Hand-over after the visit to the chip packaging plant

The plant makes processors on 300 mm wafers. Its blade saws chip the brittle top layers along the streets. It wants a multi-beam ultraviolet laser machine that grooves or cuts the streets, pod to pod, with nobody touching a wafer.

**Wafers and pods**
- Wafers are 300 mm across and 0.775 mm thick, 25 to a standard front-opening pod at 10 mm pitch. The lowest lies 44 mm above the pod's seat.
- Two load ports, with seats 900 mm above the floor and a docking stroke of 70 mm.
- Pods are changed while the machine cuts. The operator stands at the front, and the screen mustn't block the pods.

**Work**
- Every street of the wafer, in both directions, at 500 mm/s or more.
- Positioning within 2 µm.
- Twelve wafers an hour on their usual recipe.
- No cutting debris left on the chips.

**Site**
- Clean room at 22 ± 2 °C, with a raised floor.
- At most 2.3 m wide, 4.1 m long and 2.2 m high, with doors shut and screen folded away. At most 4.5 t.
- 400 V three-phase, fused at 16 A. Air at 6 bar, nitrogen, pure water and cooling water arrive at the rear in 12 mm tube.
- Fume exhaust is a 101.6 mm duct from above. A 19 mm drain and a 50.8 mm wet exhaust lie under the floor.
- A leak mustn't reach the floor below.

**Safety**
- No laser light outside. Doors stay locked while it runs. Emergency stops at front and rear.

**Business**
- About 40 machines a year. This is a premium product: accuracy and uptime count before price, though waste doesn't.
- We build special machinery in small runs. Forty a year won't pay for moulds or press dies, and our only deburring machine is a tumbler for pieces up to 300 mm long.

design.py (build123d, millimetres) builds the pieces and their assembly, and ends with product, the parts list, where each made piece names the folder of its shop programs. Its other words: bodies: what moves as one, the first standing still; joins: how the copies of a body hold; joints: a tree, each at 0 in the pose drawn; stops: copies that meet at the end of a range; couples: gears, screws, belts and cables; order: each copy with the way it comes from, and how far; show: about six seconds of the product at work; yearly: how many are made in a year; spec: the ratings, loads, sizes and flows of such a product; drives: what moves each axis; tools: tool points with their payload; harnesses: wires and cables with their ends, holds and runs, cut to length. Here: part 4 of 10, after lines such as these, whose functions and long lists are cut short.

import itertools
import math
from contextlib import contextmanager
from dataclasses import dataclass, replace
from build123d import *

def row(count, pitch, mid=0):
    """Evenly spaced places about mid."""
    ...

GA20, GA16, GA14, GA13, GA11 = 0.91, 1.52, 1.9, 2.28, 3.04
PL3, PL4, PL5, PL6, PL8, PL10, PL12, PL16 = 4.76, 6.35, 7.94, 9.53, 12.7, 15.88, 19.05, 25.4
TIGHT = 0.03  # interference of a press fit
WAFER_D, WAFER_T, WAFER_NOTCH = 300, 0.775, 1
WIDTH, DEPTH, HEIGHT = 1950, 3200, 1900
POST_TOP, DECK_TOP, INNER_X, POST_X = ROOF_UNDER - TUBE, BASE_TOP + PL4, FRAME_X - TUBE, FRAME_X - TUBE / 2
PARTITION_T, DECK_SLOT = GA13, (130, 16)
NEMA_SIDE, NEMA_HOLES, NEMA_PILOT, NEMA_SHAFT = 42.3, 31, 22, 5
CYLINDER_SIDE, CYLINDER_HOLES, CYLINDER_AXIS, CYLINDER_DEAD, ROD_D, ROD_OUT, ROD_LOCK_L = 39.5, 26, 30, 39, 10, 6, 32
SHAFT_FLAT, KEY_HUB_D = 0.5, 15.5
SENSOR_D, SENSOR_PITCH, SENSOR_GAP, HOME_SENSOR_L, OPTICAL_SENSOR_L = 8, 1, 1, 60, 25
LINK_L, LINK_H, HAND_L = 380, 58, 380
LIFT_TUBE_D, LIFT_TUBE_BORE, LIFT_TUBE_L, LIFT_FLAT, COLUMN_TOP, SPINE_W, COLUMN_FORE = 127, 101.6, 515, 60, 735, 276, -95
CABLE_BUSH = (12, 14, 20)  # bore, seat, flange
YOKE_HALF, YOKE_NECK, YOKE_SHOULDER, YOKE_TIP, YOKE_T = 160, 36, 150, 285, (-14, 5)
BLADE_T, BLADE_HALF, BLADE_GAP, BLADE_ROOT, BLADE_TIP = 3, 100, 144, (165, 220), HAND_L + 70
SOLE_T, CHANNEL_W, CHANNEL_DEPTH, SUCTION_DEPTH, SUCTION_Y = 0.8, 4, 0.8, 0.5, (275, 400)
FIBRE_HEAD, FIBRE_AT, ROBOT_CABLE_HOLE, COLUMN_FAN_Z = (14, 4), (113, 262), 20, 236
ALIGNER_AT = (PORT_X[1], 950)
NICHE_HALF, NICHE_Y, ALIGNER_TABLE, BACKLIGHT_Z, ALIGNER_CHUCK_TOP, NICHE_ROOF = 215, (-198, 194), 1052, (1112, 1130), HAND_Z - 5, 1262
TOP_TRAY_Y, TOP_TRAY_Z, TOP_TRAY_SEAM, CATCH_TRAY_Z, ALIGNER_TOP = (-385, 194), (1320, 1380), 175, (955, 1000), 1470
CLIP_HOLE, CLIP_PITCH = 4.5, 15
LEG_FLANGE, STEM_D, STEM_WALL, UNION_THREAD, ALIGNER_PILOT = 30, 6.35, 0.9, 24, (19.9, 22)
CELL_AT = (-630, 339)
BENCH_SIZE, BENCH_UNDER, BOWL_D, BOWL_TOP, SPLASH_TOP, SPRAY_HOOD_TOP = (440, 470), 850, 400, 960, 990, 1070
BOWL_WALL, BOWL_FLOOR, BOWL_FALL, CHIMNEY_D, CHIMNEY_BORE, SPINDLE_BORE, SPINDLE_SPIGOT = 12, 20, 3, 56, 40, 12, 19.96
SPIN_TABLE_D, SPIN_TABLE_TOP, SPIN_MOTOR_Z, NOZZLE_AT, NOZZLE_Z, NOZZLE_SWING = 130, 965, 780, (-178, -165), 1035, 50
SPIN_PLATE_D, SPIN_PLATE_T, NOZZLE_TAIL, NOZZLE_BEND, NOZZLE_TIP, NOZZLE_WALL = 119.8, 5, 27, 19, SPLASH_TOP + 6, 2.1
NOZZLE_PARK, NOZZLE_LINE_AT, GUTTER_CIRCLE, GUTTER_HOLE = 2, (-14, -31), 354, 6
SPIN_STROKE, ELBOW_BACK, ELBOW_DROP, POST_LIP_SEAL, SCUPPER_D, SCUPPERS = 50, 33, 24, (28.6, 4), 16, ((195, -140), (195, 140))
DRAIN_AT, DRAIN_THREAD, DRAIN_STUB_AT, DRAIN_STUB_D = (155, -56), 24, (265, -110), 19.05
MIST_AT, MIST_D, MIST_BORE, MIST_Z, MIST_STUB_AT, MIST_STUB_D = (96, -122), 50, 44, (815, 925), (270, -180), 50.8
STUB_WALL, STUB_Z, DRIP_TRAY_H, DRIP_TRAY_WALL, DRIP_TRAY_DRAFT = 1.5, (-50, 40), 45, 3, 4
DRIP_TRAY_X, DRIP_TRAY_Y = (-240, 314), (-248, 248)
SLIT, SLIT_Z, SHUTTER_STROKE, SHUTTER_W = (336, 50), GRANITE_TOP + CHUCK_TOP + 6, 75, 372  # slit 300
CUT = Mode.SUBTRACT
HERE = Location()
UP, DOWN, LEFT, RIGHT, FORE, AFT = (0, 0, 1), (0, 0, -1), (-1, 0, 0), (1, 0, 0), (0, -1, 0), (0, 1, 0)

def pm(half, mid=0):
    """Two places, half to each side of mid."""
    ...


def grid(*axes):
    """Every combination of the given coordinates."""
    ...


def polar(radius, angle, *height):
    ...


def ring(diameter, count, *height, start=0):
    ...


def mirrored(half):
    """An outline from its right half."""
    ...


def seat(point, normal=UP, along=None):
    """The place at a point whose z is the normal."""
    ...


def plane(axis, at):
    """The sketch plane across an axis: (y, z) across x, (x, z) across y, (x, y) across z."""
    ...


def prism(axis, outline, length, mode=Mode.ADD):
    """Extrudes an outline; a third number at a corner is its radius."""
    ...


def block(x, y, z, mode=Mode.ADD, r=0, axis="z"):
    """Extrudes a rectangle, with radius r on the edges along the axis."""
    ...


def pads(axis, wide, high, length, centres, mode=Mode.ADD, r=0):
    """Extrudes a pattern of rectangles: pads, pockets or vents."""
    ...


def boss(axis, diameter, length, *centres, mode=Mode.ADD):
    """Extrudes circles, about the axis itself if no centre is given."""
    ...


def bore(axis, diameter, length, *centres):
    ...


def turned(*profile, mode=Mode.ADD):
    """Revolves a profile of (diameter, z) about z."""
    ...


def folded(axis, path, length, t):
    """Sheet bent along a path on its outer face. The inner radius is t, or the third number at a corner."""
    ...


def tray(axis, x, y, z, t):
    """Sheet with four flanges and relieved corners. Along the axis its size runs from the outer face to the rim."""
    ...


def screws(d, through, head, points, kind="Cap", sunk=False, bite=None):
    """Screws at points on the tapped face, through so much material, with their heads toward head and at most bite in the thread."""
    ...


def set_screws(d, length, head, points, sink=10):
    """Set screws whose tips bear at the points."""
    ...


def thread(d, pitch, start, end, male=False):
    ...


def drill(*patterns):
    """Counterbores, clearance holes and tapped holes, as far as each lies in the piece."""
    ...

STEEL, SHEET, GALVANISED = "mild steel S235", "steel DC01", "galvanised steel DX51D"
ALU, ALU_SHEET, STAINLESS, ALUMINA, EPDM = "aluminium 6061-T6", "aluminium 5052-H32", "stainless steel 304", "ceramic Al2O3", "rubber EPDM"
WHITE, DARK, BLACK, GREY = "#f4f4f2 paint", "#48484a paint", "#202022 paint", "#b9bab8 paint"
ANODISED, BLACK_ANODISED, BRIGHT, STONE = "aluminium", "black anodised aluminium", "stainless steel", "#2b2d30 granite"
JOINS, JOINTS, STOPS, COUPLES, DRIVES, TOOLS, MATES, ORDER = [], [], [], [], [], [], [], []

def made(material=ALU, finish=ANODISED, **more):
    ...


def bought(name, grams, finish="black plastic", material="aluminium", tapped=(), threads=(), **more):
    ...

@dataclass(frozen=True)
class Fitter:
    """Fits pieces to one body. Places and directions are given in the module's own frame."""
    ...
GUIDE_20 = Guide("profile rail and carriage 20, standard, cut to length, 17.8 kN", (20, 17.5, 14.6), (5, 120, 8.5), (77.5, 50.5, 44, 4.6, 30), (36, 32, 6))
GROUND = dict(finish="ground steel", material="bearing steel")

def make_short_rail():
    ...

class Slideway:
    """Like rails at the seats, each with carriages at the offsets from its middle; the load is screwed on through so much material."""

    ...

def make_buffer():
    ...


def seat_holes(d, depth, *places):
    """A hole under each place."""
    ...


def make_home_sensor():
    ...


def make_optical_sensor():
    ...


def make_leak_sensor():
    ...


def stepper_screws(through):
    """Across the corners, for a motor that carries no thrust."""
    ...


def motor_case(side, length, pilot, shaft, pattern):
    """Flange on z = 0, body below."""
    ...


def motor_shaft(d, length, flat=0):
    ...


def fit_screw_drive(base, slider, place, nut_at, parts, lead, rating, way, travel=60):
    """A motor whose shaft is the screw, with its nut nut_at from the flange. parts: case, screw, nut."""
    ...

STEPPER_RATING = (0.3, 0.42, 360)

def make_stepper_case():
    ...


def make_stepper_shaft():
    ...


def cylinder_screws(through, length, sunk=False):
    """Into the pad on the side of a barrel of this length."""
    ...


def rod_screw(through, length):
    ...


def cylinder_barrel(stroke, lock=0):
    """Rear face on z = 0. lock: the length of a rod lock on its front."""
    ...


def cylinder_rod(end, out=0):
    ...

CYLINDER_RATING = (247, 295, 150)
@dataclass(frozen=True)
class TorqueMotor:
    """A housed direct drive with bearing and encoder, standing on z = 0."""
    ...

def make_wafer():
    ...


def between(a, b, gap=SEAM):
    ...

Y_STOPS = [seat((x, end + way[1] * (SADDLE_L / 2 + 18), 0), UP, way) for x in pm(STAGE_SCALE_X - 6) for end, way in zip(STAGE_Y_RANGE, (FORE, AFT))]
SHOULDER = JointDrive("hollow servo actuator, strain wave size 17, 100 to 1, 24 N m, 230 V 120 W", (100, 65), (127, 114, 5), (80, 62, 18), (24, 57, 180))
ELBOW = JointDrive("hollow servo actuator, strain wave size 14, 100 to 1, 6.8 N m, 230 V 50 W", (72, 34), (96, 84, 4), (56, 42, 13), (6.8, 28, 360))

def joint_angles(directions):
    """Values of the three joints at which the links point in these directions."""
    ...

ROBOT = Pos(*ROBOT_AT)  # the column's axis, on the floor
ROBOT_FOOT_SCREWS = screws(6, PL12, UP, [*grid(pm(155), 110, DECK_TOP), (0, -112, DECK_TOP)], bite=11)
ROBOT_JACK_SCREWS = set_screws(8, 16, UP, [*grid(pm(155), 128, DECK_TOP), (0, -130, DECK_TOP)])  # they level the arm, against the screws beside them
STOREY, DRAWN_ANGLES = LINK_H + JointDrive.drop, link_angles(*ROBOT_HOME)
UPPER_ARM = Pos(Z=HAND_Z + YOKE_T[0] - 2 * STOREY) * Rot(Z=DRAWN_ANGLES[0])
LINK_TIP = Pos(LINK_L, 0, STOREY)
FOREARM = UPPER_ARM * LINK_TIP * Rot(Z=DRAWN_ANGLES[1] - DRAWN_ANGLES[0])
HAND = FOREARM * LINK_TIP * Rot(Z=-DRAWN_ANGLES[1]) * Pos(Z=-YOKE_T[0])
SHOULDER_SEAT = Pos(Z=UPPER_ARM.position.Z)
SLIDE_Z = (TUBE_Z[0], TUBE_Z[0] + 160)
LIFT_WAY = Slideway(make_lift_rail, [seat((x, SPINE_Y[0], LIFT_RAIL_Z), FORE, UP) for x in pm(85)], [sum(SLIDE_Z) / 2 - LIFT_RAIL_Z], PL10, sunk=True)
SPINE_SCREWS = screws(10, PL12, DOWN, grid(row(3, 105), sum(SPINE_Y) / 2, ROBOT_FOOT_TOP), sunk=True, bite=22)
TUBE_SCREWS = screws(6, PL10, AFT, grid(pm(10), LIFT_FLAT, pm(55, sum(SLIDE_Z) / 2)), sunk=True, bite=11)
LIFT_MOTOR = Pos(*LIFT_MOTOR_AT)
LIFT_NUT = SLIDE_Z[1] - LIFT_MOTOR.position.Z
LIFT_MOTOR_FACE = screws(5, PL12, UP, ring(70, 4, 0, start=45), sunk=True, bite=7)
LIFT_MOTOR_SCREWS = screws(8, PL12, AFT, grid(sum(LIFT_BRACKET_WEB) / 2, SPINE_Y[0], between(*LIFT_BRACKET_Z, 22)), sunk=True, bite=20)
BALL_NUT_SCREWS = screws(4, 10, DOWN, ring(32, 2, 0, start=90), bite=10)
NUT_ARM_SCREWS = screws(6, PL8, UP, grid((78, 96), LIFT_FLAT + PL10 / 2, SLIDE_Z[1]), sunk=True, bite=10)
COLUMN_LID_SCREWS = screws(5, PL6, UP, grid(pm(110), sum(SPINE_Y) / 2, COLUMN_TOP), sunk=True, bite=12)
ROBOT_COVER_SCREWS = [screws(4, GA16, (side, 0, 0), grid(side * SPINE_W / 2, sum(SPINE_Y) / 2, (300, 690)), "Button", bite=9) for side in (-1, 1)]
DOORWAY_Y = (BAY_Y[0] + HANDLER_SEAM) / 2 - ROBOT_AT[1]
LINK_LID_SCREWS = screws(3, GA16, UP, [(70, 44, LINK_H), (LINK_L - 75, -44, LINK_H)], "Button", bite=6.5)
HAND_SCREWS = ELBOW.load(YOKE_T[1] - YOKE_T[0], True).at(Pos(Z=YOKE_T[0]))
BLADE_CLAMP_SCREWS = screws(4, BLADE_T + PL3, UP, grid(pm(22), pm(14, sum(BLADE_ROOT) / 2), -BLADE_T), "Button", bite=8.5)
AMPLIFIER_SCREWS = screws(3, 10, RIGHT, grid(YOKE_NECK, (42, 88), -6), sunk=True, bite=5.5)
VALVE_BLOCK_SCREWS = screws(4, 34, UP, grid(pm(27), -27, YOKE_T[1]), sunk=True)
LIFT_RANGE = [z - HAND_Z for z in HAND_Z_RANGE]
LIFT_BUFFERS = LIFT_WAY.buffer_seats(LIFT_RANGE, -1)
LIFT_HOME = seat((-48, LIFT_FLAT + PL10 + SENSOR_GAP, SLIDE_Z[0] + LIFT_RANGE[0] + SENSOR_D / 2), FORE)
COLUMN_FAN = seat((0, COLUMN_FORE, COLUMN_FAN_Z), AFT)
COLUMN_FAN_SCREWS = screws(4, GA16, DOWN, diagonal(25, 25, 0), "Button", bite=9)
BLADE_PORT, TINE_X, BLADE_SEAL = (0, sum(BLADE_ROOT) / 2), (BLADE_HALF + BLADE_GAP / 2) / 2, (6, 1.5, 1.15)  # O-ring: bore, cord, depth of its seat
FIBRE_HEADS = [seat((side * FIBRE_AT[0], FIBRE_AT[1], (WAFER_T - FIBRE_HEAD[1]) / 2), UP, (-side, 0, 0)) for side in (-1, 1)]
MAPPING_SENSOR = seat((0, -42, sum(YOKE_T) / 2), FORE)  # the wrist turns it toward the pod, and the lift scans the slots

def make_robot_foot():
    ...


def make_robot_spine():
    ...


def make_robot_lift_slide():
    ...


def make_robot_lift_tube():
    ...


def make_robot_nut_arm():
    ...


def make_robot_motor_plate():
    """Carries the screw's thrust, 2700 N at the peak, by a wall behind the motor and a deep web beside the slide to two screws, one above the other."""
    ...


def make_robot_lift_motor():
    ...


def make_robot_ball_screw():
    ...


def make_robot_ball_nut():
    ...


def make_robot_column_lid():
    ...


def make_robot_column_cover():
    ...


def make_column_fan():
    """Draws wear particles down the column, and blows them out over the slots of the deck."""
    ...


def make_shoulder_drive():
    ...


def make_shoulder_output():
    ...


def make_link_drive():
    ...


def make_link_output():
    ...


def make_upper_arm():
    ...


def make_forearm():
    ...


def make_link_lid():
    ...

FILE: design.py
@made()
def make_hand_yoke():
    """A pocketed fork that reaches round the wafer's near edge."""
    with BuildPart() as p:
        prism("z", mirrored([(YOKE_NECK, -40, 8), (YOKE_NECK, 105, 10), (YOKE_HALF, YOKE_SHOULDER, 4), (YOKE_HALF, YOKE_TIP, 4)]), YOKE_T)
        bore("z", WAFER_D + 16, YOKE_T, (0, HAND_L))
        pocket = (YOKE_T[0] + 3, YOKE_T[1])
        for side in (-1, 1):
            prism("z", [(side * 44, 116, 5), (side * 96, 134, 5), (side * 96, 240, 5), (side * 44, 218, 5)], pocket, CUT)
            prism("z", [(side * 102, 136, 5), (side * 154, 155, 5), (side * 154, 278, 5), (side * 132, 278, 5), (side * 102, 248, 5)], pocket, CUT)
        block(52, (38, 155), pocket, CUT, r=6)
        block(70.4, (BLADE_ROOT[0] - 0.2, 240), (-BLADE_T, YOKE_T[1]), CUT, r=4)
        pads("z", 22, FIBRE_HEAD[1] + 1, (FIBRE_HEADS[0].position.Z, YOKE_T[1]), grid(pm(FIBRE_AT[0] - 2), FIBRE_AT[1]), CUT)
        bore("z", CABLE_BUSH[1], YOKE_T)
        seat_holes(SENSOR_D, -MAPPING_SENSOR.position.Y, MAPPING_SENSOR)
        drill(HAND_SCREWS, BLADE_CLAMP_SCREWS, AMPLIFIER_SCREWS, VALVE_BLOCK_SCREWS)
    return p.part


def blade_layer(z):
    tip, gap = BLADE_TIP, BLADE_GAP / 2
    prism("z", mirrored([(35, BLADE_ROOT[0], 5), (35, 240, 10), (BLADE_HALF, 300, 30), (BLADE_HALF, tip, 10), (gap, tip, 10), (gap, HAND_L - gap, 60)]), z)
    drill(BLADE_CLAMP_SCREWS)


@made(ALUMINA, "#e9e4d6 ceramic")
def make_wafer_blade():
    """End effector for wafer slots 300. Channels in its underside lead from the port to three grooves, which the wafer closes."""
    under, (near, far) = SOLE_T - BLADE_T, SUCTION_Y
    branch = [(0, near), (50, near), (TINE_X, near + 40), (TINE_X, far)]
    with BuildPart() as p:
        blade_layer((under, 0))
        pads("z", 6, 70, (-SUCTION_DEPTH, 0), grid(pm(TINE_X), far), CUT, r=2.5)
        block(50, pm(3, near), (-SUCTION_DEPTH, 0), CUT, r=2.5)
        with BuildSketch(plane("z", under)):
            for start, end in itertools.pairwise([BLADE_PORT, *branch]):
                SlotCenterPoint((Vector(start) + Vector(end)) / 2, end, CHANNEL_W)
            mirror(about=Plane.YZ)
        extrude(amount=CHANNEL_DEPTH, dir=UP, mode=CUT)
        bore("z", 3, (under, 0), BLADE_PORT, (0, near), *grid(pm(TINE_X), far))
    return p.part


@made(ALUMINA, "#e9e4d6 ceramic")
def make_blade_sole():
    """Bonded under the blade, it closes the channels."""
    with BuildPart() as p:
        blade_layer((-BLADE_T, SOLE_T - BLADE_T))
    return p.part


@made()
def make_blade_clamp():
    with BuildPart() as p:
        inner, cord, depth = BLADE_SEAL
        block(68, between(*BLADE_ROOT, 2), (0, PL3), r=5)
        bore("z", 5, (0, PL3), BLADE_PORT)  # vacuum port M5
        bore("z", inner + 2 * cord, (0, depth), BLADE_PORT)
        drill(BLADE_CLAMP_SCREWS)
    return p.part


@bought("O-ring 6 x 1.5 FKM", 0.1, "black rubber", "rubber FKM")
def make_blade_seal():
    inner, cord, depth = BLADE_SEAL
    with BuildPart() as p, Locations(Pos(Z=depth / 2)):
        Torus((inner + cord) / 2, cord / 2)
    return p.part


@bought("barbed elbow M5 with gasket, for tube 4", 3, "nickel", "brass", threads=[thread(5, 0.8, (0, 0, 0), (0, 0, -3), True)])
def make_hose_elbow():
    with BuildPart() as p:
        boss("z", 5, (-3, 0))
        block(8, 8, (0, 8), r=1.5)
        boss("y", 3.2, (-10, 0), (0, 4.5))
        bore("z", 2, (-3, 6))
        bore("y", 1.8, (-10, 0), (0, 4.5))
    return p.part


@bought("through-beam fibre head 4 x 4 x 14", 2, BRIGHT, "stainless steel")
def make_fibre_head():
    """A wafer on the blade breaks the beam between the two."""
    with BuildPart() as p:
        length, side = FIBRE_HEAD
        block(length, side, (0, side))
        bore("x", 2, (length / 2 - 0.5, length / 2), (0, side / 2))
    return p.part


@bought("fibre sensor amplifier with display, 24 V 1 W", 25, material="PC")
def make_mapping_amplifier():
    with BuildPart() as p:
        block((YOKE_NECK, YOKE_NECK + 10), (34, 96), (-16, 8), r=2, axis="x")
        block((YOKE_NECK + 9.5, YOKE_NECK + 10), (50, 80), (-8, 2), CUT)
        drill(AMPLIFIER_SCREWS)
    return p.part


@bought("flanged polymer cable bush 12 x 14 x 6, flange 20 x 1", 0.6, material="acetal")
def make_cable_bush():
    """In the mouth of the yoke's bore, above the cross hole of the mapping sensor's lead."""
    clear, seat_d, flange = CABLE_BUSH
    with BuildPart() as p:
        turned((clear, 1), (flange, 1), (flange, 0), (seat_d + TIGHT, 0), (seat_d + TIGHT, -5), (clear, -5))
        fillet(p.edges().filter_by(GeomType.CIRCLE).group_by(SortBy.RADIUS)[0], 0.8)
    return p.part


@bought("vacuum valve with pressure switch and terminals for two sensors, 24 V 1.5 W", 110, ANODISED)
def make_hand_valve():
    with BuildPart() as p:
        block(68, (-38, -14), (YOKE_T[1], YOKE_T[1] + 34), r=4)
        boss("y", 20, (-14, -9), (0, 24))
        drill(VALVE_BLOCK_SCREWS)
    return wired(make_hand_valve, p.part)


# The controller lets a link swing through its whole range only with the arm raised, and its joint clear of walls and stations.
# Directions of upper arm, forearm and hand at which each is free:
FREE_POSES = {"shoulder": DRAWN_ANGLES, "elbow": (155, 335, 515), "wrist": (75, 225, 270)}


def interlock(name):
    pose = {"robot lift": LIFT_RANGE[1], **joint_angles(FREE_POSES[name])}
    return {joint: value for joint, value in pose.items() if value and joint != name}


def by_the_door(middle, *first, side=1):
    """The way out of the handler by a side door, for a piece whose middle lies at that place."""
    return [*first, (0, round(DOORWAY_Y - middle.position.Y), 0), (side * WIDTH * 2 / 3, 0, 0)]


def fit_joint_drive(base, name, drive, case_seat, output_seat, limits):
    parts = (make_shoulder_drive, make_shoulder_output) if drive is SHOULDER else (make_link_drive, make_link_output)
    turning = base.joint(name, "hinge", UP, limits, case_seat.position, after=interlock(name))
    way = by_the_door(case_seat, (0, 0, 80))
    turning.drive(base.at(case_seat).unit(parts[0], way, (turning.at(output_seat), parts[1])), *drive.rating)
    base.screw_each(drive.fixing().at(case_seat))
    return turning

def fit_robot():
    m = Fitter(ROBOT)
    lift = m.joint("robot lift", "slide", UP, LIFT_RANGE, (0, LIFT_FLAT + PL10, sum(SLIDE_Z) / 2))
    with m.group("robot column", by_the_door(HERE, (0, 0, 10))):
        m.put(make_robot_spine)
        LIFT_WAY.fit(m, lift)
        for place in LIFT_BUFFERS:
            m.at(place).put(make_buffer, travel=20)
        m.at(LIFT_HOME).put(make_home_sensor, DOWN)
        lift.put(make_robot_lift_slide, FORE, LIFT_WAY.load)
        lift.put(make_robot_nut_arm, UP, NUT_ARM_SCREWS)
        m.put(make_robot_motor_plate, FORE, LIFT_MOTOR_SCREWS)
        fit_screw_drive(m, lift, LIFT_MOTOR, LIFT_NUT, (make_robot_lift_motor, make_robot_ball_screw, make_robot_ball_nut), 4,
                        (900, 2700, 200, True), DOWN, 370)
        m.screw(LIFT_MOTOR_FACE.at(LIFT_MOTOR))
        lift.screw_each(BALL_NUT_SCREWS.at(LIFT_MOTOR * Pos(Z=LIFT_NUT)))
        lift.put(make_robot_lift_tube, FORE, TUBE_SCREWS)
        m.put(make_robot_foot, DOWN, SPINE_SCREWS)
        m.put(make_robot_column_lid, UP, COLUMN_LID_SCREWS, travel=270)
        with m.group("robot cover", FORE, 220):
            m.put(make_robot_column_cover)
            m.at(COLUMN_FAN).put(make_column_fan, UP, COLUMN_FAN_SCREWS)
        m.screw(*ROBOT_COVER_SCREWS)
    m.screw_each(ROBOT_JACK_SCREWS)
    m.screw(ROBOT_FOOT_SCREWS, beyond=[(0, -280, 0), (WIDTH * 2 / 3, 0, 0)])
    upper = fit_joint_drive(lift, "shoulder", SHOULDER, SHOULDER_SEAT, UPPER_ARM, (-50, 280))
    fit_link(upper, UPPER_ARM, make_upper_arm, SHOULDER)
    folded_at = round(DRAWN_ANGLES[0] - DRAWN_ANGLES[1] + 180)
    fore = fit_joint_drive(upper, "elbow", ELBOW, UPPER_ARM * LINK_TIP, FOREARM, pm(165, folded_at))
    fit_link(fore, FOREARM, make_forearm, ELBOW)
    fit_hand(fit_joint_drive(fore, "wrist", ELBOW, FOREARM * LINK_TIP, HAND * Pos(Z=YOKE_T[0]), (-180, 240)).at(HAND))
    for arm, place in ((upper, UPPER_ARM), (fore, FOREARM)):
        way = by_the_door(place * Pos(X=LINK_L / 4), (0, 0, 5), arm.at(place).way((-40, 0, 0)), (-LINK_L, 0, 0), side=-1)
        arm.at(place).put(make_link_lid, way, LINK_LID_SCREWS)


def fit_link(m, place, make, root):
    m.at(place).put(make, by_the_door(place * Pos(X=LINK_L / 2), (0, 0, 20)))
    m.at(place).screw(root.load(10), lift=LINK_H)


def fit_hand(hand):
    with hand.group("hand", by_the_door(HAND * Pos(Y=(MAPPING_SENSOR.position.Y + BLADE_TIP) / 2), (0, 0, 20))):
        yoke = hand.put(make_hand_yoke)
        hand.put(make_cable_bush, at=Pos(Z=YOKE_T[1]), press=yoke)
        sole = hand.put(make_blade_sole)
        blade = hand.put(make_wafer_blade, glue=sole)
        hand.put(make_blade_seal, at=Pos(*BLADE_PORT))
        hand.put(make_blade_clamp, UP, BLADE_CLAMP_SCREWS)
        hand.put(make_hose_elbow, at=Pos(*BLADE_PORT, PL3))
        for place in FIBRE_HEADS:
            hand.put(make_fibre_head, at=place, glue=yoke)
        hand.at(MAPPING_SENSOR).put(make_optical_sensor, travel=30)
        hand.put(make_mapping_amplifier, RIGHT, AMPLIFIER_SCREWS, travel=15)
    hand.screw(HAND_SCREWS)
    hand.put(make_wafer, by_the_door(HAND * Pos(Y=HAND_L), (0, 0, 42)), at=Pos(Y=HAND_L), rests=blade)  # held by vacuum
    hand.put(make_hand_valve, UP, VALVE_BLOCK_SCREWS)
    hand.tool(blade, (0, HAND_L, 0), 0.5)


# ======== Aligner ========

ALIGNER = Pos(*ALIGNER_AT)
ALIGNER_MOTOR = TorqueMotor("direct-drive motor with encoder, 110 x 85, hole 20, 3 N m, 230 V 100 W", 110, 85, 20, 80, (95, 65), 5)
ALIGNER_SEAT = Pos(Z=ALIGNER_TABLE)
NICHE_MID, NICHE_DEPTH = sum(NICHE_Y) / 2, NICHE_Y[1] - NICHE_Y[0]
ALIGNER_SIDES = [Pos(0, NICHE_MID) * Rot(Z=angle) * Pos(X=NICHE_HALF) for angle in (0, 180)]
LEG_FOOT_AT = grid(18, pm(150), DECK_TOP)
LEG_FEET = screws(6, GA13, UP, LEG_FOOT_AT, bite=8)
ALIGNER_TABLE_SCREWS, NICHE_ROOF_SCREWS = (screws(5, GA13, RIGHT, grid(0, pm(150), z), "Button") for z in (ALIGNER_TABLE - PL8 / 2, NICHE_ROOF + PL6 / 2))
CATCH_TRAY_SCREWS, TOP_TRAY_SCREWS = (screws(4, GA13, RIGHT, grid(0, y, rim - 15), "Button", bite=6)
                                      for y, (_, rim) in ((150, CATCH_TRAY_Z), (pm(150), TOP_TRAY_Z)))
ALIGNER_FRONT_SCREWS = screws(4, GA16, FORE, grid(pm(NICHE_HALF + 18), NICHE_Y[0], (1134, 1430)), "Button", bite=5)
FRONT_CLIPS = [*grid(row(4, CLIP_PITCH, 245), 1119), *grid(row(2, CLIP_PITCH, 285), 1101), (233, 987)]
TRAY_LIDS = [Pos(x, -295, TOP_TRAY_Z[0]) for x in (50, -110)]
TRAY_LID_SCREWS = screws(3, GA16, DOWN, grid(pm(58), pm(42), 0), "Button", bite=6.5)
BACKLIGHT_POSTS = [*grid(pm(185), -170), (0, 170)]
BACKLIGHT_SCREWS = screws(5, BACKLIGHT_Z[0] - ALIGNER_TABLE + PL8, DOWN, [(*point, BACKLIGHT_Z[0]) for point in BACKLIGHT_POSTS], sunk=True, bite=13)
MASK_SCREWS = screws(3, GA11, UP, ring(362, 2, BACKLIGHT_Z[1]), "Button")
READER_AT, EDGE_CAMERAS = (-47, -150), [Pos(*polar(WAFER_D / 2, angle, NICHE_ROOF + PL6)) for angle in (228, 110)]
READER_SCREWS = screws(4, PL6, UP, grid(pm(12, READER_AT[0]), READER_AT[1], NICHE_ROOF), "Button")
CAMERA_SCREWS = screws(3, 5, UP, grid(pm(22), 0, 0))
BAR_LIGHTS = [Pos(x, y, NICHE_ROOF) for x, y in ((-170, -160), (-170, -70), (-120, 90))]
BAR_LIGHT_SCREWS = screws(3, PL6, UP, grid(pm(15), 0, 0), bite=6.5)


def leg(depth, top, foot=DECK_TOP):
    """A sheet wall on the deck; its outer face is x = 0."""
    tray("x", (0, LEG_FLANGE), depth, (foot, top), GA13)
    block(2 * GA13, depth - 140, (300, 700), CUT, r=30, axis="x")
    drill(LEG_FEET.at(Pos(Z=foot - DECK_TOP)))


@made(SHEET, BLACK)
def make_aligner_wall():
    with BuildPart() as p:
        leg(NICHE_DEPTH, ALIGNER_TOP)
        drill(ALIGNER_TABLE_SCREWS, NICHE_ROOF_SCREWS, CATCH_TRAY_SCREWS, TOP_TRAY_SCREWS, *(ALIGNER_FRONT_SCREWS.within(side) for side in ALIGNER_SIDES))
    return p.part


@made(SHEET, BLACK)
def make_aligner_front():
    """Keeps stray light from the cameras."""
    with BuildPart() as p:
        thickness = (NICHE_Y[0] - GA16, NICHE_Y[0])
        block((-NICHE_HALF - LEG_FLANGE, 310), thickness, (900, ALIGNER_TOP), r=3, axis="y")
        for height in ((CATCH_TRAY_Z[0] - 1, NICHE_ROOF), (TOP_TRAY_Z[0] - 4, TOP_TRAY_Z[1] + 1)):
            block(pm(NICHE_HALF + 1), thickness, height, CUT)
        pads("y", 14, 130, thickness, grid(273, (1025, 1250)), CUT, r=6)  # hoses
        pads("y", 14, 70, thickness, [(255, 1425)], CUT, r=6)
        pads("y", 6, 115, thickness, [(240, 1240)], CUT, r=2.5)
        bore("y", CLIP_HOLE, thickness, *FRONT_CLIPS)
        drill(ALIGNER_FRONT_SCREWS)
    return p.part


@made(finish=BLACK_ANODISED)
def make_aligner_table():
    with BuildPart() as p:
        block(pm(NICHE_HALF), NICHE_Y, (ALIGNER_TABLE - PL8, ALIGNER_TABLE))
        bore("z", UNION_THREAD, (ALIGNER_TABLE - PL8, ALIGNER_TABLE))
        block(40, (95, 150), (ALIGNER_TABLE - PL8, ALIGNER_TABLE), CUT, r=12)  # cables
        drill(ALIGNER_TABLE_SCREWS.at(*ALIGNER_SIDES), ALIGNER_MOTOR.base_screws(PL8).at(ALIGNER_SEAT), BACKLIGHT_SCREWS)
    return p.part


@bought(ALIGNER_MOTOR.name, 2400, BLACK_ANODISED, tapped=[ALIGNER_MOTOR.base_screws(0)])
def make_aligner_motor_stator():
    return ALIGNER_MOTOR.stator()


@bought(ALIGNER_MOTOR.name, 1600, tapped=[ALIGNER_MOTOR.load_screws(0)], **GROUND)
def make_aligner_motor_rotor():
    return ALIGNER_MOTOR.rotor()


ALIGNER_CHUCK_SCREWS = ALIGNER_MOTOR.load_screws(ALIGNER_CHUCK_TOP - ALIGNER_TABLE - ALIGNER_MOTOR.high, 9).at(ALIGNER_SEAT)


@made("PEEK ESD", "black plastic")
def make_aligner_chuck():
    with BuildPart() as p:
        bottom, top, socket = ALIGNER_TABLE + ALIGNER_MOTOR.high, ALIGNER_CHUCK_TOP, STEM_D + 0.05
        pilot, reach = ALIGNER_PILOT  # in the rotor's hole
        turned((socket, bottom - reach), (pilot, bottom - reach), (pilot, bottom), (80, bottom), (80, top), (48, top), (48, top - 0.5), (socket, top - 0.5))
        drill(ALIGNER_CHUCK_SCREWS)
    return p.part


@made("stainless steel 316", BRIGHT)
def make_vacuum_stem():
    """Turns with the chuck, and reaches through the motor into the rotary union."""
    with BuildPart() as p:
        z = (ALIGNER_TABLE - PL8 - 12, ALIGNER_CHUCK_TOP - 3)
        boss("z", STEM_D, z)
        bore("z", STEM_D - 2 * STEM_WALL, z)
    return p.part


@bought("vacuum rotary union M24 with pilot, lip seals for a stem of 6.35, push-in 6", 110, "nickel", "brass",
        threads=[thread(UNION_THREAD, 3, (0, 0, 0), (0, 0, 12), True)])
def make_rotary_union():
    """Its pilot centres the motor."""
    pilot = ALIGNER_PILOT[0]
    with BuildPart() as p:
        turned((0, 22), (pilot - 2, 22), (pilot, 21), (pilot, 12), (UNION_THREAD, 12), (UNION_THREAD, 0), (20, 0), (20, -20), (12, -20), (12, -34), (0, -34))
        prism("z", ring(34.6, 6), (-8, 0))
        bore("z", STEM_D + 0.7, (-14, 22))
        bore("z", 4, (-34, -14))
    return p.part


@made()
def make_backlight_post():
    with BuildPart() as p:
        turned((5.5, ALIGNER_TABLE), (PL10, ALIGNER_TABLE), (PL10, BACKLIGHT_Z[0]), (5.5, BACKLIGHT_Z[0]))
    return p.part


@bought("LED backlight 410 x 384 with centre hole, 24 V 30 W", 2600, "#f6fff8 plastic", tapped=[BACKLIGHT_SCREWS, MASK_SCREWS])
def make_backlight():
    with BuildPart() as p:
        block(410, 384, BACKLIGHT_Z, r=6)
        bore("z", 116, BACKLIGHT_Z)
        drill(BACKLIGHT_SCREWS, MASK_SCREWS)
    return p.part


@made(ALU_SHEET, BLACK_ANODISED)
def make_light_mask():
    """Leaves a ring of light round the wafer's edge."""
    with BuildPart() as p:
        z = (BACKLIGHT_Z[1], BACKLIGHT_Z[1] + GA11)
        boss("z", 382, z)
        bore("z", 340, z)
        drill(MASK_SCREWS)
    return p.part


@made(finish=BLACK_ANODISED)
def make_niche_roof():
    with BuildPart() as p:
        z = (NICHE_ROOF, NICHE_ROOF + PL6)
        block(pm(NICHE_HALF), NICHE_Y, z)
        bore("z", 32, z, *(tuple(place.position)[:2] for place in EDGE_CAMERAS))
        drill(NICHE_ROOF_SCREWS.at(*ALIGNER_SIDES), READER_SCREWS, CAMERA_SCREWS.at(*EDGE_CAMERAS), BAR_LIGHT_SCREWS.at(*BAR_LIGHTS))
    return wired(make_niche_roof, p.part)


@bought("image code reader, 24 V 5 W", 240, "#55565a paint", tapped=[READER_SCREWS])
def make_code_reader():
    with BuildPart() as p:
        x, y = READER_AT
        block(pm(21, x), pm(27, y), (NICHE_ROOF - 56, NICHE_ROOF), r=3)
        bore("z", 26, (NICHE_ROOF - 56, NICHE_ROOF - 54), READER_AT)
        drill(READER_SCREWS)
    return wired(make_code_reader, p.part)


@bought("edge camera with lens, power over Ethernet 48 V 3 W", 140, ANODISED)
def make_edge_camera():
    with BuildPart() as p:
        block(54, 34, (0, 5), r=4)
        block(29, 29, (5, 38), r=2)
        boss("z", 30, (-26, 0))
        drill(CAMERA_SCREWS)
    return p.part


@bought("LED bar light 50 on slanted foot, 24 V 2 W", 45, ANODISED, tapped=[BAR_LIGHT_SCREWS])
def make_bar_light():
    with BuildPart() as p:
        prism("x", [(-8, 0), (8, 0), (8, -9), (-12, -32), (-20, -25), (-8, -10)], 50)
        drill(BAR_LIGHT_SCREWS)
    return p.part


@made(STAINLESS, BRIGHT)
def make_top_tray():
    """Carries the cables over the aligner, and keeps what they shed off the wafer."""
    with BuildPart() as p:
        tray("z", pm(NICHE_HALF), TOP_TRAY_Y, TOP_TRAY_Z, GA14)
        pads("z", 100, 70, pm(5, TOP_TRAY_Z[0]), [tuple(place.position)[:2] for place in TRAY_LIDS] + [(0, 40)], CUT, r=8)
        block(pm(1, TOP_TRAY_SEAM), (TOP_TRAY_Y[0] + 14, NICHE_Y[0]), pm(5, TOP_TRAY_Z[0]), CUT)  # open seam, beside the wafer's way
        bore("y", CLIP_HOLE, pm(5, TOP_TRAY_Y[0]), *grid(pm(NICHE_HALF - 18), sum(TOP_TRAY_Z) / 2))
        drill(TOP_TRAY_SCREWS.at(*ALIGNER_SIDES), TRAY_LID_SCREWS.at(*TRAY_LIDS))
    return p.part


@made(STAINLESS, BRIGHT)
def make_tray_lid():
    with BuildPart() as p:
        block(130, 98, (-GA16, 0), r=3)
        drill(TRAY_LID_SCREWS)
    return p.part


@made(STAINLESS, BRIGHT)
def make_catch_tray():
    with BuildPart() as p:
        tray("z", pm(NICHE_HALF), (NICHE_Y[0] - 25, NICHE_Y[1]), CATCH_TRAY_Z, GA14)
        drill(CATCH_TRAY_SCREWS.at(*ALIGNER_SIDES))
    return p.part


def fit_aligner():
    m = Fitter(ALIGNER)
    turn = m.joint("aligner", "hinge", UP, at=(0, 0, ALIGNER_CHUCK_TOP))
    with m.group("aligner", RIGHT, 700):
        m.put(make_aligner_table)
        m.put(make_rotary_union, DOWN, at=Pos(Z=ALIGNER_TABLE - PL8))
        m.motor(turn, ALIGNER_SEAT, make_aligner_motor_stator, make_aligner_motor_rotor, UP, (3, 9, 720))
        m.screw(ALIGNER_MOTOR.base_screws(PL8).at(ALIGNER_SEAT))
        with turn.group("aligner chuck", travel=130):
            chuck = turn.put(make_aligner_chuck)
            turn.put(make_vacuum_stem, DOWN, glue=chuck)
        turn.screw(ALIGNER_CHUCK_SCREWS)
        turn.tool(chuck, (0, 0, ALIGNER_CHUCK_TOP), 0.5)
        for point in BACKLIGHT_POSTS:
            m.put(make_backlight_post, at=Pos(*point))
        m.put(make_backlight, UP, BACKLIGHT_SCREWS)
        m.put(make_light_mask, UP, MASK_SCREWS)
        for side in ALIGNER_SIDES:
            m.at(side).put(make_aligner_wall, RIGHT, ALIGNER_TABLE_SCREWS)
        m.put(make_catch_tray, FORE, CATCH_TRAY_SCREWS.at(*ALIGNER_SIDES), travel=400)
        with m.group("aligner cameras"):
            m.put(make_niche_roof)
            m.put(make_code_reader, DOWN, READER_SCREWS)
            for place in EDGE_CAMERAS:
                m.at(place).put(make_edge_camera, UP, CAMERA_SCREWS)
            for place in BAR_LIGHTS:
                m.at(place).put(make_bar_light, DOWN, BAR_LIGHT_SCREWS)
        m.screw(NICHE_ROOF_SCREWS.at(*ALIGNER_SIDES))
    m.screw_each(LEG_FEET.at(*ALIGNER_SIDES))
    with m.group("top tray", [(0, -400, 0), (-1100, 0, 0), (0, -800, 0)]):
        m.put(make_top_tray)
        for place in TRAY_LIDS:
            m.at(place).put(make_tray_lid, DOWN, TRAY_LID_SCREWS)
    m.screw(TOP_TRAY_SCREWS.at(*ALIGNER_SIDES))
    m.put(make_aligner_front, [(0, -250, 0), (700, 0, 0)], ALIGNER_FRONT_SCREWS)


# ======== Coating and cleaning cell ========

CELL, BENCH_TOP = Pos(*CELL_AT), BENCH_UNDER + PL8
CELL_LEGS = [Rot(Z=angle) * Pos(X=BENCH_SIZE[1] / 2 - LEG_FLANGE - 2) for angle in (90, 270)]
CELL_LEG_W, DRIP_TRAY_FLOOR = 320, DECK_TOP + DRIP_TRAY_WALL
CELL_FEET = screws(6, GA13 + DRIP_TRAY_WALL, UP, LEG_FOOT_AT, bite=6)
BENCH_SCREWS = screws(5, GA13, DOWN, grid(18, pm(120), BENCH_UNDER), "Button")
BOWL_SCREWS = screws(6, PL8, DOWN, ring(300, 3, BENCH_TOP), bite=13)
SPIN_HANGER_Y = (85, 85 + PL8)
SPIN_HANGER_SCREWS = screws(6, PL8, UP, grid((-25, 85), sum(SPIN_HANGER_Y) / 2, BENCH_UNDER), sunk=True)
SPIN_WAY = Slideway(make_short_rail, [seat((0, SPIN_HANGER_Y[0], 765), FORE, UP)], [-25], 10)
SPIN_REACH = CYLINDER_DEAD + SPIN_STROKE + ROD_LOCK_L + ROD_OUT
SPIN_MOTOR, SPIN_CYLINDER = Pos(Z=SPIN_MOTOR_Z), Pos(62, SPIN_HANGER_Y[0] - CYLINDER_AXIS, SPIN_MOTOR_Z - SPIN_REACH)
SPIN_MOTOR_FACE = screws(5, 10, UP, ring(70, 4, 0, start=45), bite=7)
SPIN_FOOT_SCREWS, SPIN_ROD_SCREW = (s.at(SPIN_CYLINDER) for s in (cylinder_screws(PL8, CYLINDER_DEAD + SPIN_STROKE, True), rod_screw(10, SPIN_REACH)))
SPINDLE_SCREW = set_screws(5, 8, RIGHT, [(6, 0, SPIN_MOTOR_Z + 23)])
NOZZLES = {name: Rot(Z=angle) * Pos(*NOZZLE_AT, BENCH_UNDER) * Rot(Z=-NOZZLE_PARK) for name, angle in (("resin nozzle", 0), ("water nozzle", -90))}
NOZZLE_REACH = round(math.hypot(*NOZZLE_AT))
NOZZLE_POST_SCREW = set_screws(4, 5, RIGHT, [(NEMA_SHAFT / 2 - SHAFT_FLAT, 0, 20)])
NOZZLE_PIPE_SCREW = set_screws(4, 5, UP, [(0, 0, NOZZLE_Z - BENCH_UNDER + PL4 / 2)])
SPRAY_HOOD_SCREWS = [screws(4, GA16, (0, side, 0), grid(side * 140, side * BENCH_SIZE[1] / 2, BENCH_UNDER + PL8 / 2), "Button", bite=9) for side in (-1, 1)]
SPIN_DRIVE = "hollow-shaft AC servo motor 60 flange, 0.4 kW 230 V, 3000 rpm, with vacuum rotary union"


@made(STAINLESS, BRIGHT)
def make_cell_leg():
    with BuildPart() as p:
        leg(CELL_LEG_W, BENCH_UNDER, DRIP_TRAY_FLOOR)
        drill(BENCH_SCREWS)
    return wired(make_cell_leg, p.part)


@made()
def make_cell_bench():
    """The hood is sealed to its edges; what misses the bowl runs through two scuppers into the drip tray."""
    with BuildPart() as p:
        block(*BENCH_SIZE, (BENCH_UNDER, BENCH_TOP), r=4)
        bore("z", 40, (BENCH_UNDER, BENCH_TOP), (0, 0), DRAIN_AT)
        bore("z", MIST_D + 4, (BENCH_UNDER, BENCH_TOP), MIST_AT)
        for place in NOZZLES.values():
            nema_seat(place, PL8, pattern=stepper_screws)
            seat_holes(*POST_LIP_SEAL, place * Pos(Z=PL8))
        bore("z", SCUPPER_D, (BENCH_UNDER, BENCH_TOP), *SCUPPERS)
        drill(BENCH_SCREWS.at(*CELL_LEGS), BOWL_SCREWS, SPIN_HANGER_SCREWS, *SPRAY_HOOD_SCREWS)
    return wired(make_cell_bench, p.part)


@made("PP", "#e8e6dc plastic")
def make_catch_bowl():
    """Its floor falls outward to the gutter with the drain."""
    with BuildPart() as p:
        inner, gutter = BOWL_D - 2 * BOWL_WALL, BENCH_TOP + BOWL_FLOOR
        turned((CHIMNEY_D, BENCH_TOP), (BOWL_D, BENCH_TOP), (BOWL_D, BOWL_TOP), (inner, BOWL_TOP), (inner, gutter), (300, gutter),
               (CHIMNEY_D, gutter + BOWL_FALL))
        bore("z", DRAIN_THREAD, (BENCH_TOP, gutter), DRAIN_AT)
        bore("z", MIST_D, (BENCH_TOP, gutter + BOWL_FALL), MIST_AT)
        drill(BOWL_SCREWS)
    return p.part


@made("PP", "#e8e6dc plastic")
def make_bowl_chimney():
    """Welded into the bowl; it stands under the table's skirt and keeps the water from the motor."""
    with BuildPart() as p:
        z = (BENCH_TOP, SPIN_TABLE_TOP - 28)
        boss("z", CHIMNEY_D - 0.1, z)
        bore("z", CHIMNEY_BORE, z)
    return p.part


@made("PP", "#e8e6dc plastic")
def make_mist_pipe():
    """Welded into the bowl. It draws the mist off under the wafer's rim, and ends below the chimney, as the bowl's overflow."""
    with BuildPart() as p:
        boss("z", MIST_D - 0.1, MIST_Z)
        bore("z", MIST_BORE, MIST_Z)
    return p.part


@made("PP", "#e8e6dc plastic")
def make_splash_ring():
    """Its spigot sits in the bowl; it is lifted out for cleaning. The nozzles park and purge over its gutter, which drains into the bowl."""
    with BuildPart() as p:
        spigot, mouth, z = BOWL_D - 2 * BOWL_WALL - 0.6, WAFER_D + 16, BOWL_TOP
        turned((spigot - 10, z - 12), (spigot - 2, z - 12), (spigot, z - 10), (spigot, z), (BOWL_D, z), (BOWL_D, SPLASH_TOP), (BOWL_D - 8, SPLASH_TOP),
               (BOWL_D - 8, SPLASH_TOP - 12), (mouth + 24, SPLASH_TOP - 12), (mouth + 24, SPLASH_TOP), (mouth, SPLASH_TOP), (mouth, SPLASH_TOP - 6), (spigot - 10, z))
        bore("z", GUTTER_HOLE, (z, SPLASH_TOP), *ring(GUTTER_CIRCLE, 8, start=22.5))
    return p.part


@bought("PP drain fitting M24 for tube 19", 22, "white plastic", "PP", threads=[thread(DRAIN_THREAD, 3, (0, 0, 0), (0, 0, 18), True)])
def make_drain_fitting():
    with BuildPart() as p:
        turned((15, 18), (DRAIN_THREAD, 18), (DRAIN_THREAD, 0), (32, 0), (32, -22), (26, -22), (26, -40), (15, -40))
    return p.part


@made()
def make_spin_hanger():
    with BuildPart() as p:
        block((-40, 100), SPIN_HANGER_Y, (640, BENCH_UNDER))
        drill(SPIN_HANGER_SCREWS, SPIN_WAY.fixing, SPIN_FOOT_SCREWS)
    return p.part


@made()
def make_spin_motor_bracket():
    with BuildPart() as p:
        back, z = SPIN_HANGER_Y[0] - GUIDE_20.top, SPIN_MOTOR_Z
        prism("z", [(-36, -36, 4), (76, -36, 4), (76, back + 13, 4), (50, back + 13, 4), (37, back, 10), (-36, back, 4)], (z, z + 10))
        block(60, (back - 10, back), (z - 68, z))
        bore("z", 50.2, (z, z + 10))
        drill(SPIN_WAY.load, SPIN_MOTOR_FACE.at(SPIN_MOTOR), SPIN_ROD_SCREW)
    return p.part


LOCKING_CYLINDER = "side-mounted air cylinder 25 x 50 with spring-applied rod lock, 245 N anywhere on the stroke, freed by the air that lowers it, two reed switches"


@bought(LOCKING_CYLINDER, 470, ANODISED, tapped=[cylinder_screws(0, CYLINDER_DEAD + SPIN_STROKE)])
def make_cylinder_barrel():
    return cylinder_barrel(SPIN_STROKE, ROD_LOCK_L)


@bought(LOCKING_CYLINDER, 68, tapped=[rod_screw(0, SPIN_REACH)], **GROUND)
def make_cylinder_rod():
    return cylinder_rod(SPIN_REACH)


@bought(SPIN_DRIVE, 1350, tapped=[SPIN_MOTOR_FACE])
def make_spin_motor():
    with BuildPart() as p:
        add(motor_case(60, 110, 50, 14, SPIN_MOTOR_FACE))
        boss("z", 28, (-145, -110))  # rotary union
        bore("z", 5, (-145, 0))
    return p.part


@bought(SPIN_DRIVE, 60, **GROUND)
def make_spin_motor_shaft():
    with BuildPart() as p:
        add(motor_shaft(14, 30, flat=1))
        bore("z", 5, 60)
    return p.part


@made()
def make_spin_spindle():
    """Spindle and table are light, so that they would whirl only at 1.6 times the top speed."""
    with BuildPart() as p:
        z, top = SPIN_MOTOR_Z, SPIN_TABLE_TOP
        turned((14, z + 8), (30, z + 8), (30, top - 24), (SPINDLE_SPIGOT, top - 24), (SPINDLE_SPIGOT, top - 10), (19, top - 9),
               (SPINDLE_BORE, top - 9), (SPINDLE_BORE, z + 30), (14, z + 30))
        drill(SPINDLE_SCREW)
    return p.part


@made()
def make_spin_table():
    with BuildPart() as p:
        top, d = SPIN_TABLE_TOP, SPIN_TABLE_D
        turned((20, top - 24), (66, top - 24), (66, top - 40), (72, top - 40), (72, top - 18), (d, top - 9), (d, top), (d - 10, top),
               (d - 10, top - 5), (d - 30, top - 5), (d - 30, top - 6), (20, top - 6))
    return p.part


@made(ALUMINA, "#8b8478 ceramic")
def make_spin_plate():
    """Porous alumina"""
    with BuildPart() as p:
        boss("z", SPIN_PLATE_D, (SPIN_TABLE_TOP - SPIN_PLATE_T, SPIN_TABLE_TOP))
    return p.part


@made("stainless steel 316", BRIGHT)
def make_nozzle_post():
    with BuildPart() as p:
        height = NOZZLE_Z - BENCH_UNDER
        boss("z", PL12, (6, height + 10))
        bore("z", NEMA_SHAFT, (6, 25))
        bore("y", 6.4, PL16, (0, height))
        drill(NOZZLE_POST_SCREW, NOZZLE_PIPE_SCREW)
    return p.part


@made("stainless steel 316", BRIGHT)
def make_nozzle_pipe():
    """Its fine bore makes a jet of 6 m/s at 1.3 l/min, and holds the liquid back when the valve shuts."""
    height = NOZZLE_Z - BENCH_UNDER
    with BuildPart() as p:
        with BuildLine(Plane.YZ):
            FilletPolyline((-NOZZLE_TAIL, height), (NOZZLE_REACH, height), (NOZZLE_REACH, NOZZLE_TIP - BENCH_UNDER), radius=NOZZLE_BEND)
        with BuildSketch(plane("y", -NOZZLE_TAIL)), Locations((0, height)):
            Circle(PL4 / 2)
            Circle(PL4 / 2 - NOZZLE_WALL, mode=CUT)
        sweep()
    return p.part


@bought("all-rubber FKM shaft seal 19.05 x 28.6 x 4", 2, "black rubber", "rubber FKM")
def make_nozzle_seal():
    """Pressed into the bench, its lip keeps the water from the motor."""
    d, t = POST_LIP_SEAL
    with BuildPart() as p:
        turned((PL12 + 1, -t), (d + 0.2, -t), (d + 0.2, 0), (d - 3, 0), (d - 3, 1.5 - t), (PL12 + 3, 1.5 - t), (PL12 + 1.6, 0), (PL12 - 0.4, 0))
    return p.part


@bought("PFA reducing elbow, compression union for tube 6.35 to hose 4, 7 bar", 14, "white plastic", "PFA")
def make_nozzle_elbow():
    """About the pipe's axis at the post; it grips 15 of the pipe's tail."""
    nut, leg_at = (15 - NOZZLE_TAIL, 4 - NOZZLE_TAIL), (0, -ELBOW_BACK)
    with BuildPart() as p:
        block(12, (nut[1], -ELBOW_BACK - 6), (10 - ELBOW_DROP, 6), r=2, axis="x")
        prism("y", ring(16, 6), nut)
        prism("z", [(x, y - ELBOW_BACK) for x, y in ring(13, 6)], (-ELBOW_DROP, 10 - ELBOW_DROP))
        bore("y", PL4, (nut[0], -NOZZLE_TAIL))
        bore("y", 2.4, (-NOZZLE_TAIL, -ELBOW_BACK))
        bore("z", 3, (-ELBOW_DROP, 2), leg_at)
        bore("z", 4, (-ELBOW_DROP, 12 - ELBOW_DROP), leg_at)
    return p.part


def spray_walls(side):
    x, y = (side * (size / 2 + GA16) for size in BENCH_SIZE)
    folded("z", [(x, side * GA16 - y), (x, y), (-x, y)], (BENCH_UNDER, SPRAY_HOOD_TOP), GA16)
    drill(*SPRAY_HOOD_SCREWS)


@made(STAINLESS, BRIGHT)
def make_spray_hood():
    """Two walls round the bowl. The hand enters by the slot, through which the exhaust draws air inward at 1.2 m/s."""
    with BuildPart() as p:
        spray_walls(1)
        block(pm(5, BENCH_SIZE[0] / 2), SLIT[0], pm(SLIT[1] / 2, SPIN_TABLE_TOP + SPIN_STROKE), CUT, r=5, axis="x")
    return p.part


@made(STAINLESS, BRIGHT)
def make_spray_wall():
    """The hood's other two walls, TIG welded at both corners."""
    with BuildPart() as p:
        spray_walls(-1)
    return p.part


@made("PC", "clear")
def make_spray_lid():
    """Its rebate lies on the hood; it is lifted off for cleaning."""
    with BuildPart() as p:
        length, wide = BENCH_SIZE
        block(length - 1, wide - 1, (SPRAY_HOOD_TOP - 5, SPRAY_HOOD_TOP), r=4)
        block(length + 10, wide + 10, (SPRAY_HOOD_TOP, SPRAY_HOOD_TOP + PL6 - 5), r=8)
    return p.part


def drip_tray_form(inset, trim=0):
    """The tray as a solid, so far inside its outer face, and so much higher than its rim."""
    grown = trim * math.tan(math.radians(DRIP_TRAY_DRAFT)) - inset
    with BuildPart() as p:
        with BuildSketch(plane("z", DECK_TOP + DRIP_TRAY_H + trim)), Locations((sum(DRIP_TRAY_X) / 2, sum(DRIP_TRAY_Y) / 2)):
            RectangleRounded(*(b - a + 2 * grown for a, b in (DRIP_TRAY_X, DRIP_TRAY_Y)), 20 + grown)
        extrude(amount=inset - DRIP_TRAY_H - trim, taper=DRIP_TRAY_DRAFT)
        fillet(p.edges().group_by(Axis.Z)[0], 7 - inset)
    return p.part

@made("PVC", "light grey plastic")
def make_drip_tray():
    """Formed in one piece, it reaches past the hood all round and holds 11 litres. It is bedded in silicone; legs and stubs stand in it."""
    outside, inside = drip_tray_form(0), drip_tray_form(DRIP_TRAY_WALL)
    with BuildPart() as p:
        add(outside)
        add(inside, mode=CUT)
        for d, point in ((DRAIN_STUB_D, DRAIN_STUB_AT), (MIST_STUB_D, MIST_STUB_AT)):
            bore("z", round(d) + 10, (DECK_TOP, DRIP_TRAY_FLOOR), point)  # clears the stub's weld, and is filled with silicone
        drill(CELL_FEET.at(*CELL_LEGS))
    return p.part


@bought("stainless pressure can 5 l, 4 bar, with dip tube, level switch and suck-back valves for resin and rinse water, 24 V 5 W", 3400, BRIGHT, "stainless steel")
def make_pressure_can():
    with BuildPart() as p:
        z = DECK_TOP + DRIP_TRAY_WALL
        turned((0, z), (210, z), (210, z + 4), (160, z + 4), (160, z + 260), (120, z + 290), (120, z + 305), (0, z + 305))
        block(100, 40, pm(15, CAN_VALVES_Z), r=4)
    return wired(make_pressure_can, p.part)


CAN, CAN_VALVES_Z, LEAK_SENSOR = Pos(-90, -70), DECK_TOP + DRIP_TRAY_WALL + 320, Pos(120, 80, DECK_TOP + DRIP_TRAY_WALL)


def fit_cell():
    m = Fitter(CELL)
    lift = m.joint("spin lift", "slide", UP, (0, SPIN_STROKE), (0, SPIN_HANGER_Y[0] - GUIDE_20.top, 740))
    spin = lift.joint("spin", "hinge", UP, at=SPIN_MOTOR.position)
    arms = [m.at(place).joint(name, "hinge", DOWN, (0, NOZZLE_SWING)) for name, place in NOZZLES.items()]
    pan = m.put(make_drip_tray, [(0, 0, STUB_Z[1] + 5), (-800, 0, 0)], glue="Handler deck-1")
    m.put(make_leak_sensor, at=LEAK_SENSOR, glue=pan)
    m.put(make_pressure_can, at=CAN, rests=pan)  # lifted out for filling
    with m.group("spin cell", [(0, 0, DRIP_TRAY_H + 5), (-600, 0, 0)]):
        m.put(make_spin_hanger)
        SPIN_WAY.fit(m, lift)
        lift.put(make_spin_motor_bracket, FORE, SPIN_WAY.load)
        m.motor(lift, SPIN_CYLINDER, make_cylinder_barrel, make_cylinder_rod, RIGHT, (*CYLINDER_RATING, True))
        m.screw(SPIN_FOOT_SCREWS)
        lift.motor(spin, SPIN_MOTOR, make_spin_motor, make_spin_motor_shaft, DOWN, (1.27, 3.8, 18000))
        lift.screw(SPIN_ROD_SCREW, SPIN_MOTOR_FACE.at(SPIN_MOTOR))
        bench = m.put(make_cell_bench, UP, SPIN_HANGER_SCREWS)
        for arm, place in zip(arms, NOZZLES.values()):
            m.motor(arm, place, make_stepper_case, make_stepper_shaft, DOWN, STEPPER_RATING)
            m.screw(stepper_screws(PL8).at(place))
            m.at(place).put(make_nozzle_seal, at=Pos(Z=PL8), press=bench)
            arm.put(make_nozzle_post, UP, NOZZLE_POST_SCREW)
        with m.group("catch bowl"):
            bowl = m.put(make_catch_bowl)
            m.put(make_bowl_chimney, weld=bowl)
            m.put(make_mist_pipe, at=Pos(*MIST_AT), travel=90, weld=bowl)
        m.screw(BOWL_SCREWS)
        m.put(make_drain_fitting, DOWN, at=Pos(*DRAIN_AT, BENCH_TOP))
        with m.group("spin table", UP, 180):
            spindle = spin.put(make_spin_spindle)
            table = spin.put(make_spin_table, glue=spindle)  # retaining compound, which also seals the vacuum
            plate = spin.put(make_spin_plate, glue=table)
        spin.screw(SPINDLE_SCREW)
        m.put(make_splash_ring, rests=bowl)
        spin.put(make_wafer, at=Pos(Z=SPIN_TABLE_TOP), rests=plate)  # held by vacuum
        for arm in arms:
            pipe = arm.put(make_nozzle_pipe, AFT, NOZZLE_PIPE_SCREW)
            arm.put(make_nozzle_elbow, FORE, at=Pos(Z=NOZZLE_Z - BENCH_UNDER), travel=20, crimp=pipe)
        for place in CELL_LEGS:
            m.at(place).put(make_cell_leg, DOWN, BENCH_SCREWS)
        with m.group("spray hood", travel=230):
            hood = m.put(make_spray_hood)
            walls = [hood, m.put(make_spray_wall, LEFT, weld=hood)]
        m.screw(*SPRAY_HOOD_SCREWS)
        JOINS.extend([wall, bench, "glue"] for wall in walls)  # a bead of silicone
    for place in CELL_LEGS:
        m.at(place).screw(CELL_FEET, beyond=[(0, 0, 60), m.at(place).way((20, 0, 40)), (-600, 0, 0)])
    m.put(make_spray_lid, [(0, 0, 20), (-600, 0, 0)], rests=walls)
    spin.tool(table, (0, 0, SPIN_TABLE_TOP), 0.5)


# ======== Slit shutter: drawn about the slit's middle, on the partition's face ========

SHUTTER_GUIDES = [Pos(Z=-SHUTTER_STROKE / 2) * Rot(Y=angle) * Pos(X=SHUTTER_W / 2) for angle in (0, 180)]
SHUTTER_GUIDE_SCREWS = screws(4, 10, FORE, grid(9, 0, pm(60)), "Button", bite=6)
SHUTTER_UNDER, SHUTTER_REACH = -55, CYLINDER_DEAD + 2 * SHUTTER_STROKE + ROD_OUT
SHUTTER_CYLINDER = Pos(0, -CYLINDER_AXIS, SHUTTER_UNDER - SHUTTER_REACH)
SHUTTER_FOOT_SCREWS = cylinder_screws(PARTITION_T, CYLINDER_DEAD + SHUTTER_STROKE).at(SHUTTER_CYLINDER)
SLIT_CYLINDER = "side-mounted air cylinder 25 x 75, inside thread M6, end lock at full stroke, with two-channel safety switch"


@made("acetal (POM)", "white plastic")
def make_shutter_guide():
    with BuildPart() as p:
        block((-8, 18), (-10, 0), 170)
        block((-8, 0.2), (-1.2 - GA11, 0), 170, CUT)
        drill(SHUTTER_GUIDE_SCREWS)
    return p.part


@made(ALU_SHEET, BLACK_ANODISED)
def make_slit_shutter():
    with BuildPart() as p:
        block(SHUTTER_W, (-1 - GA11, -1), 80, r=3, axis="y")
        folded("x", [(-1, -40), (-1, SHUTTER_UNDER), (-42, SHUTTER_UNDER)], 50, GA11)
        drill(rod_screw(GA11, SHUTTER_REACH).at(SHUTTER_CYLINDER))
    return p.part
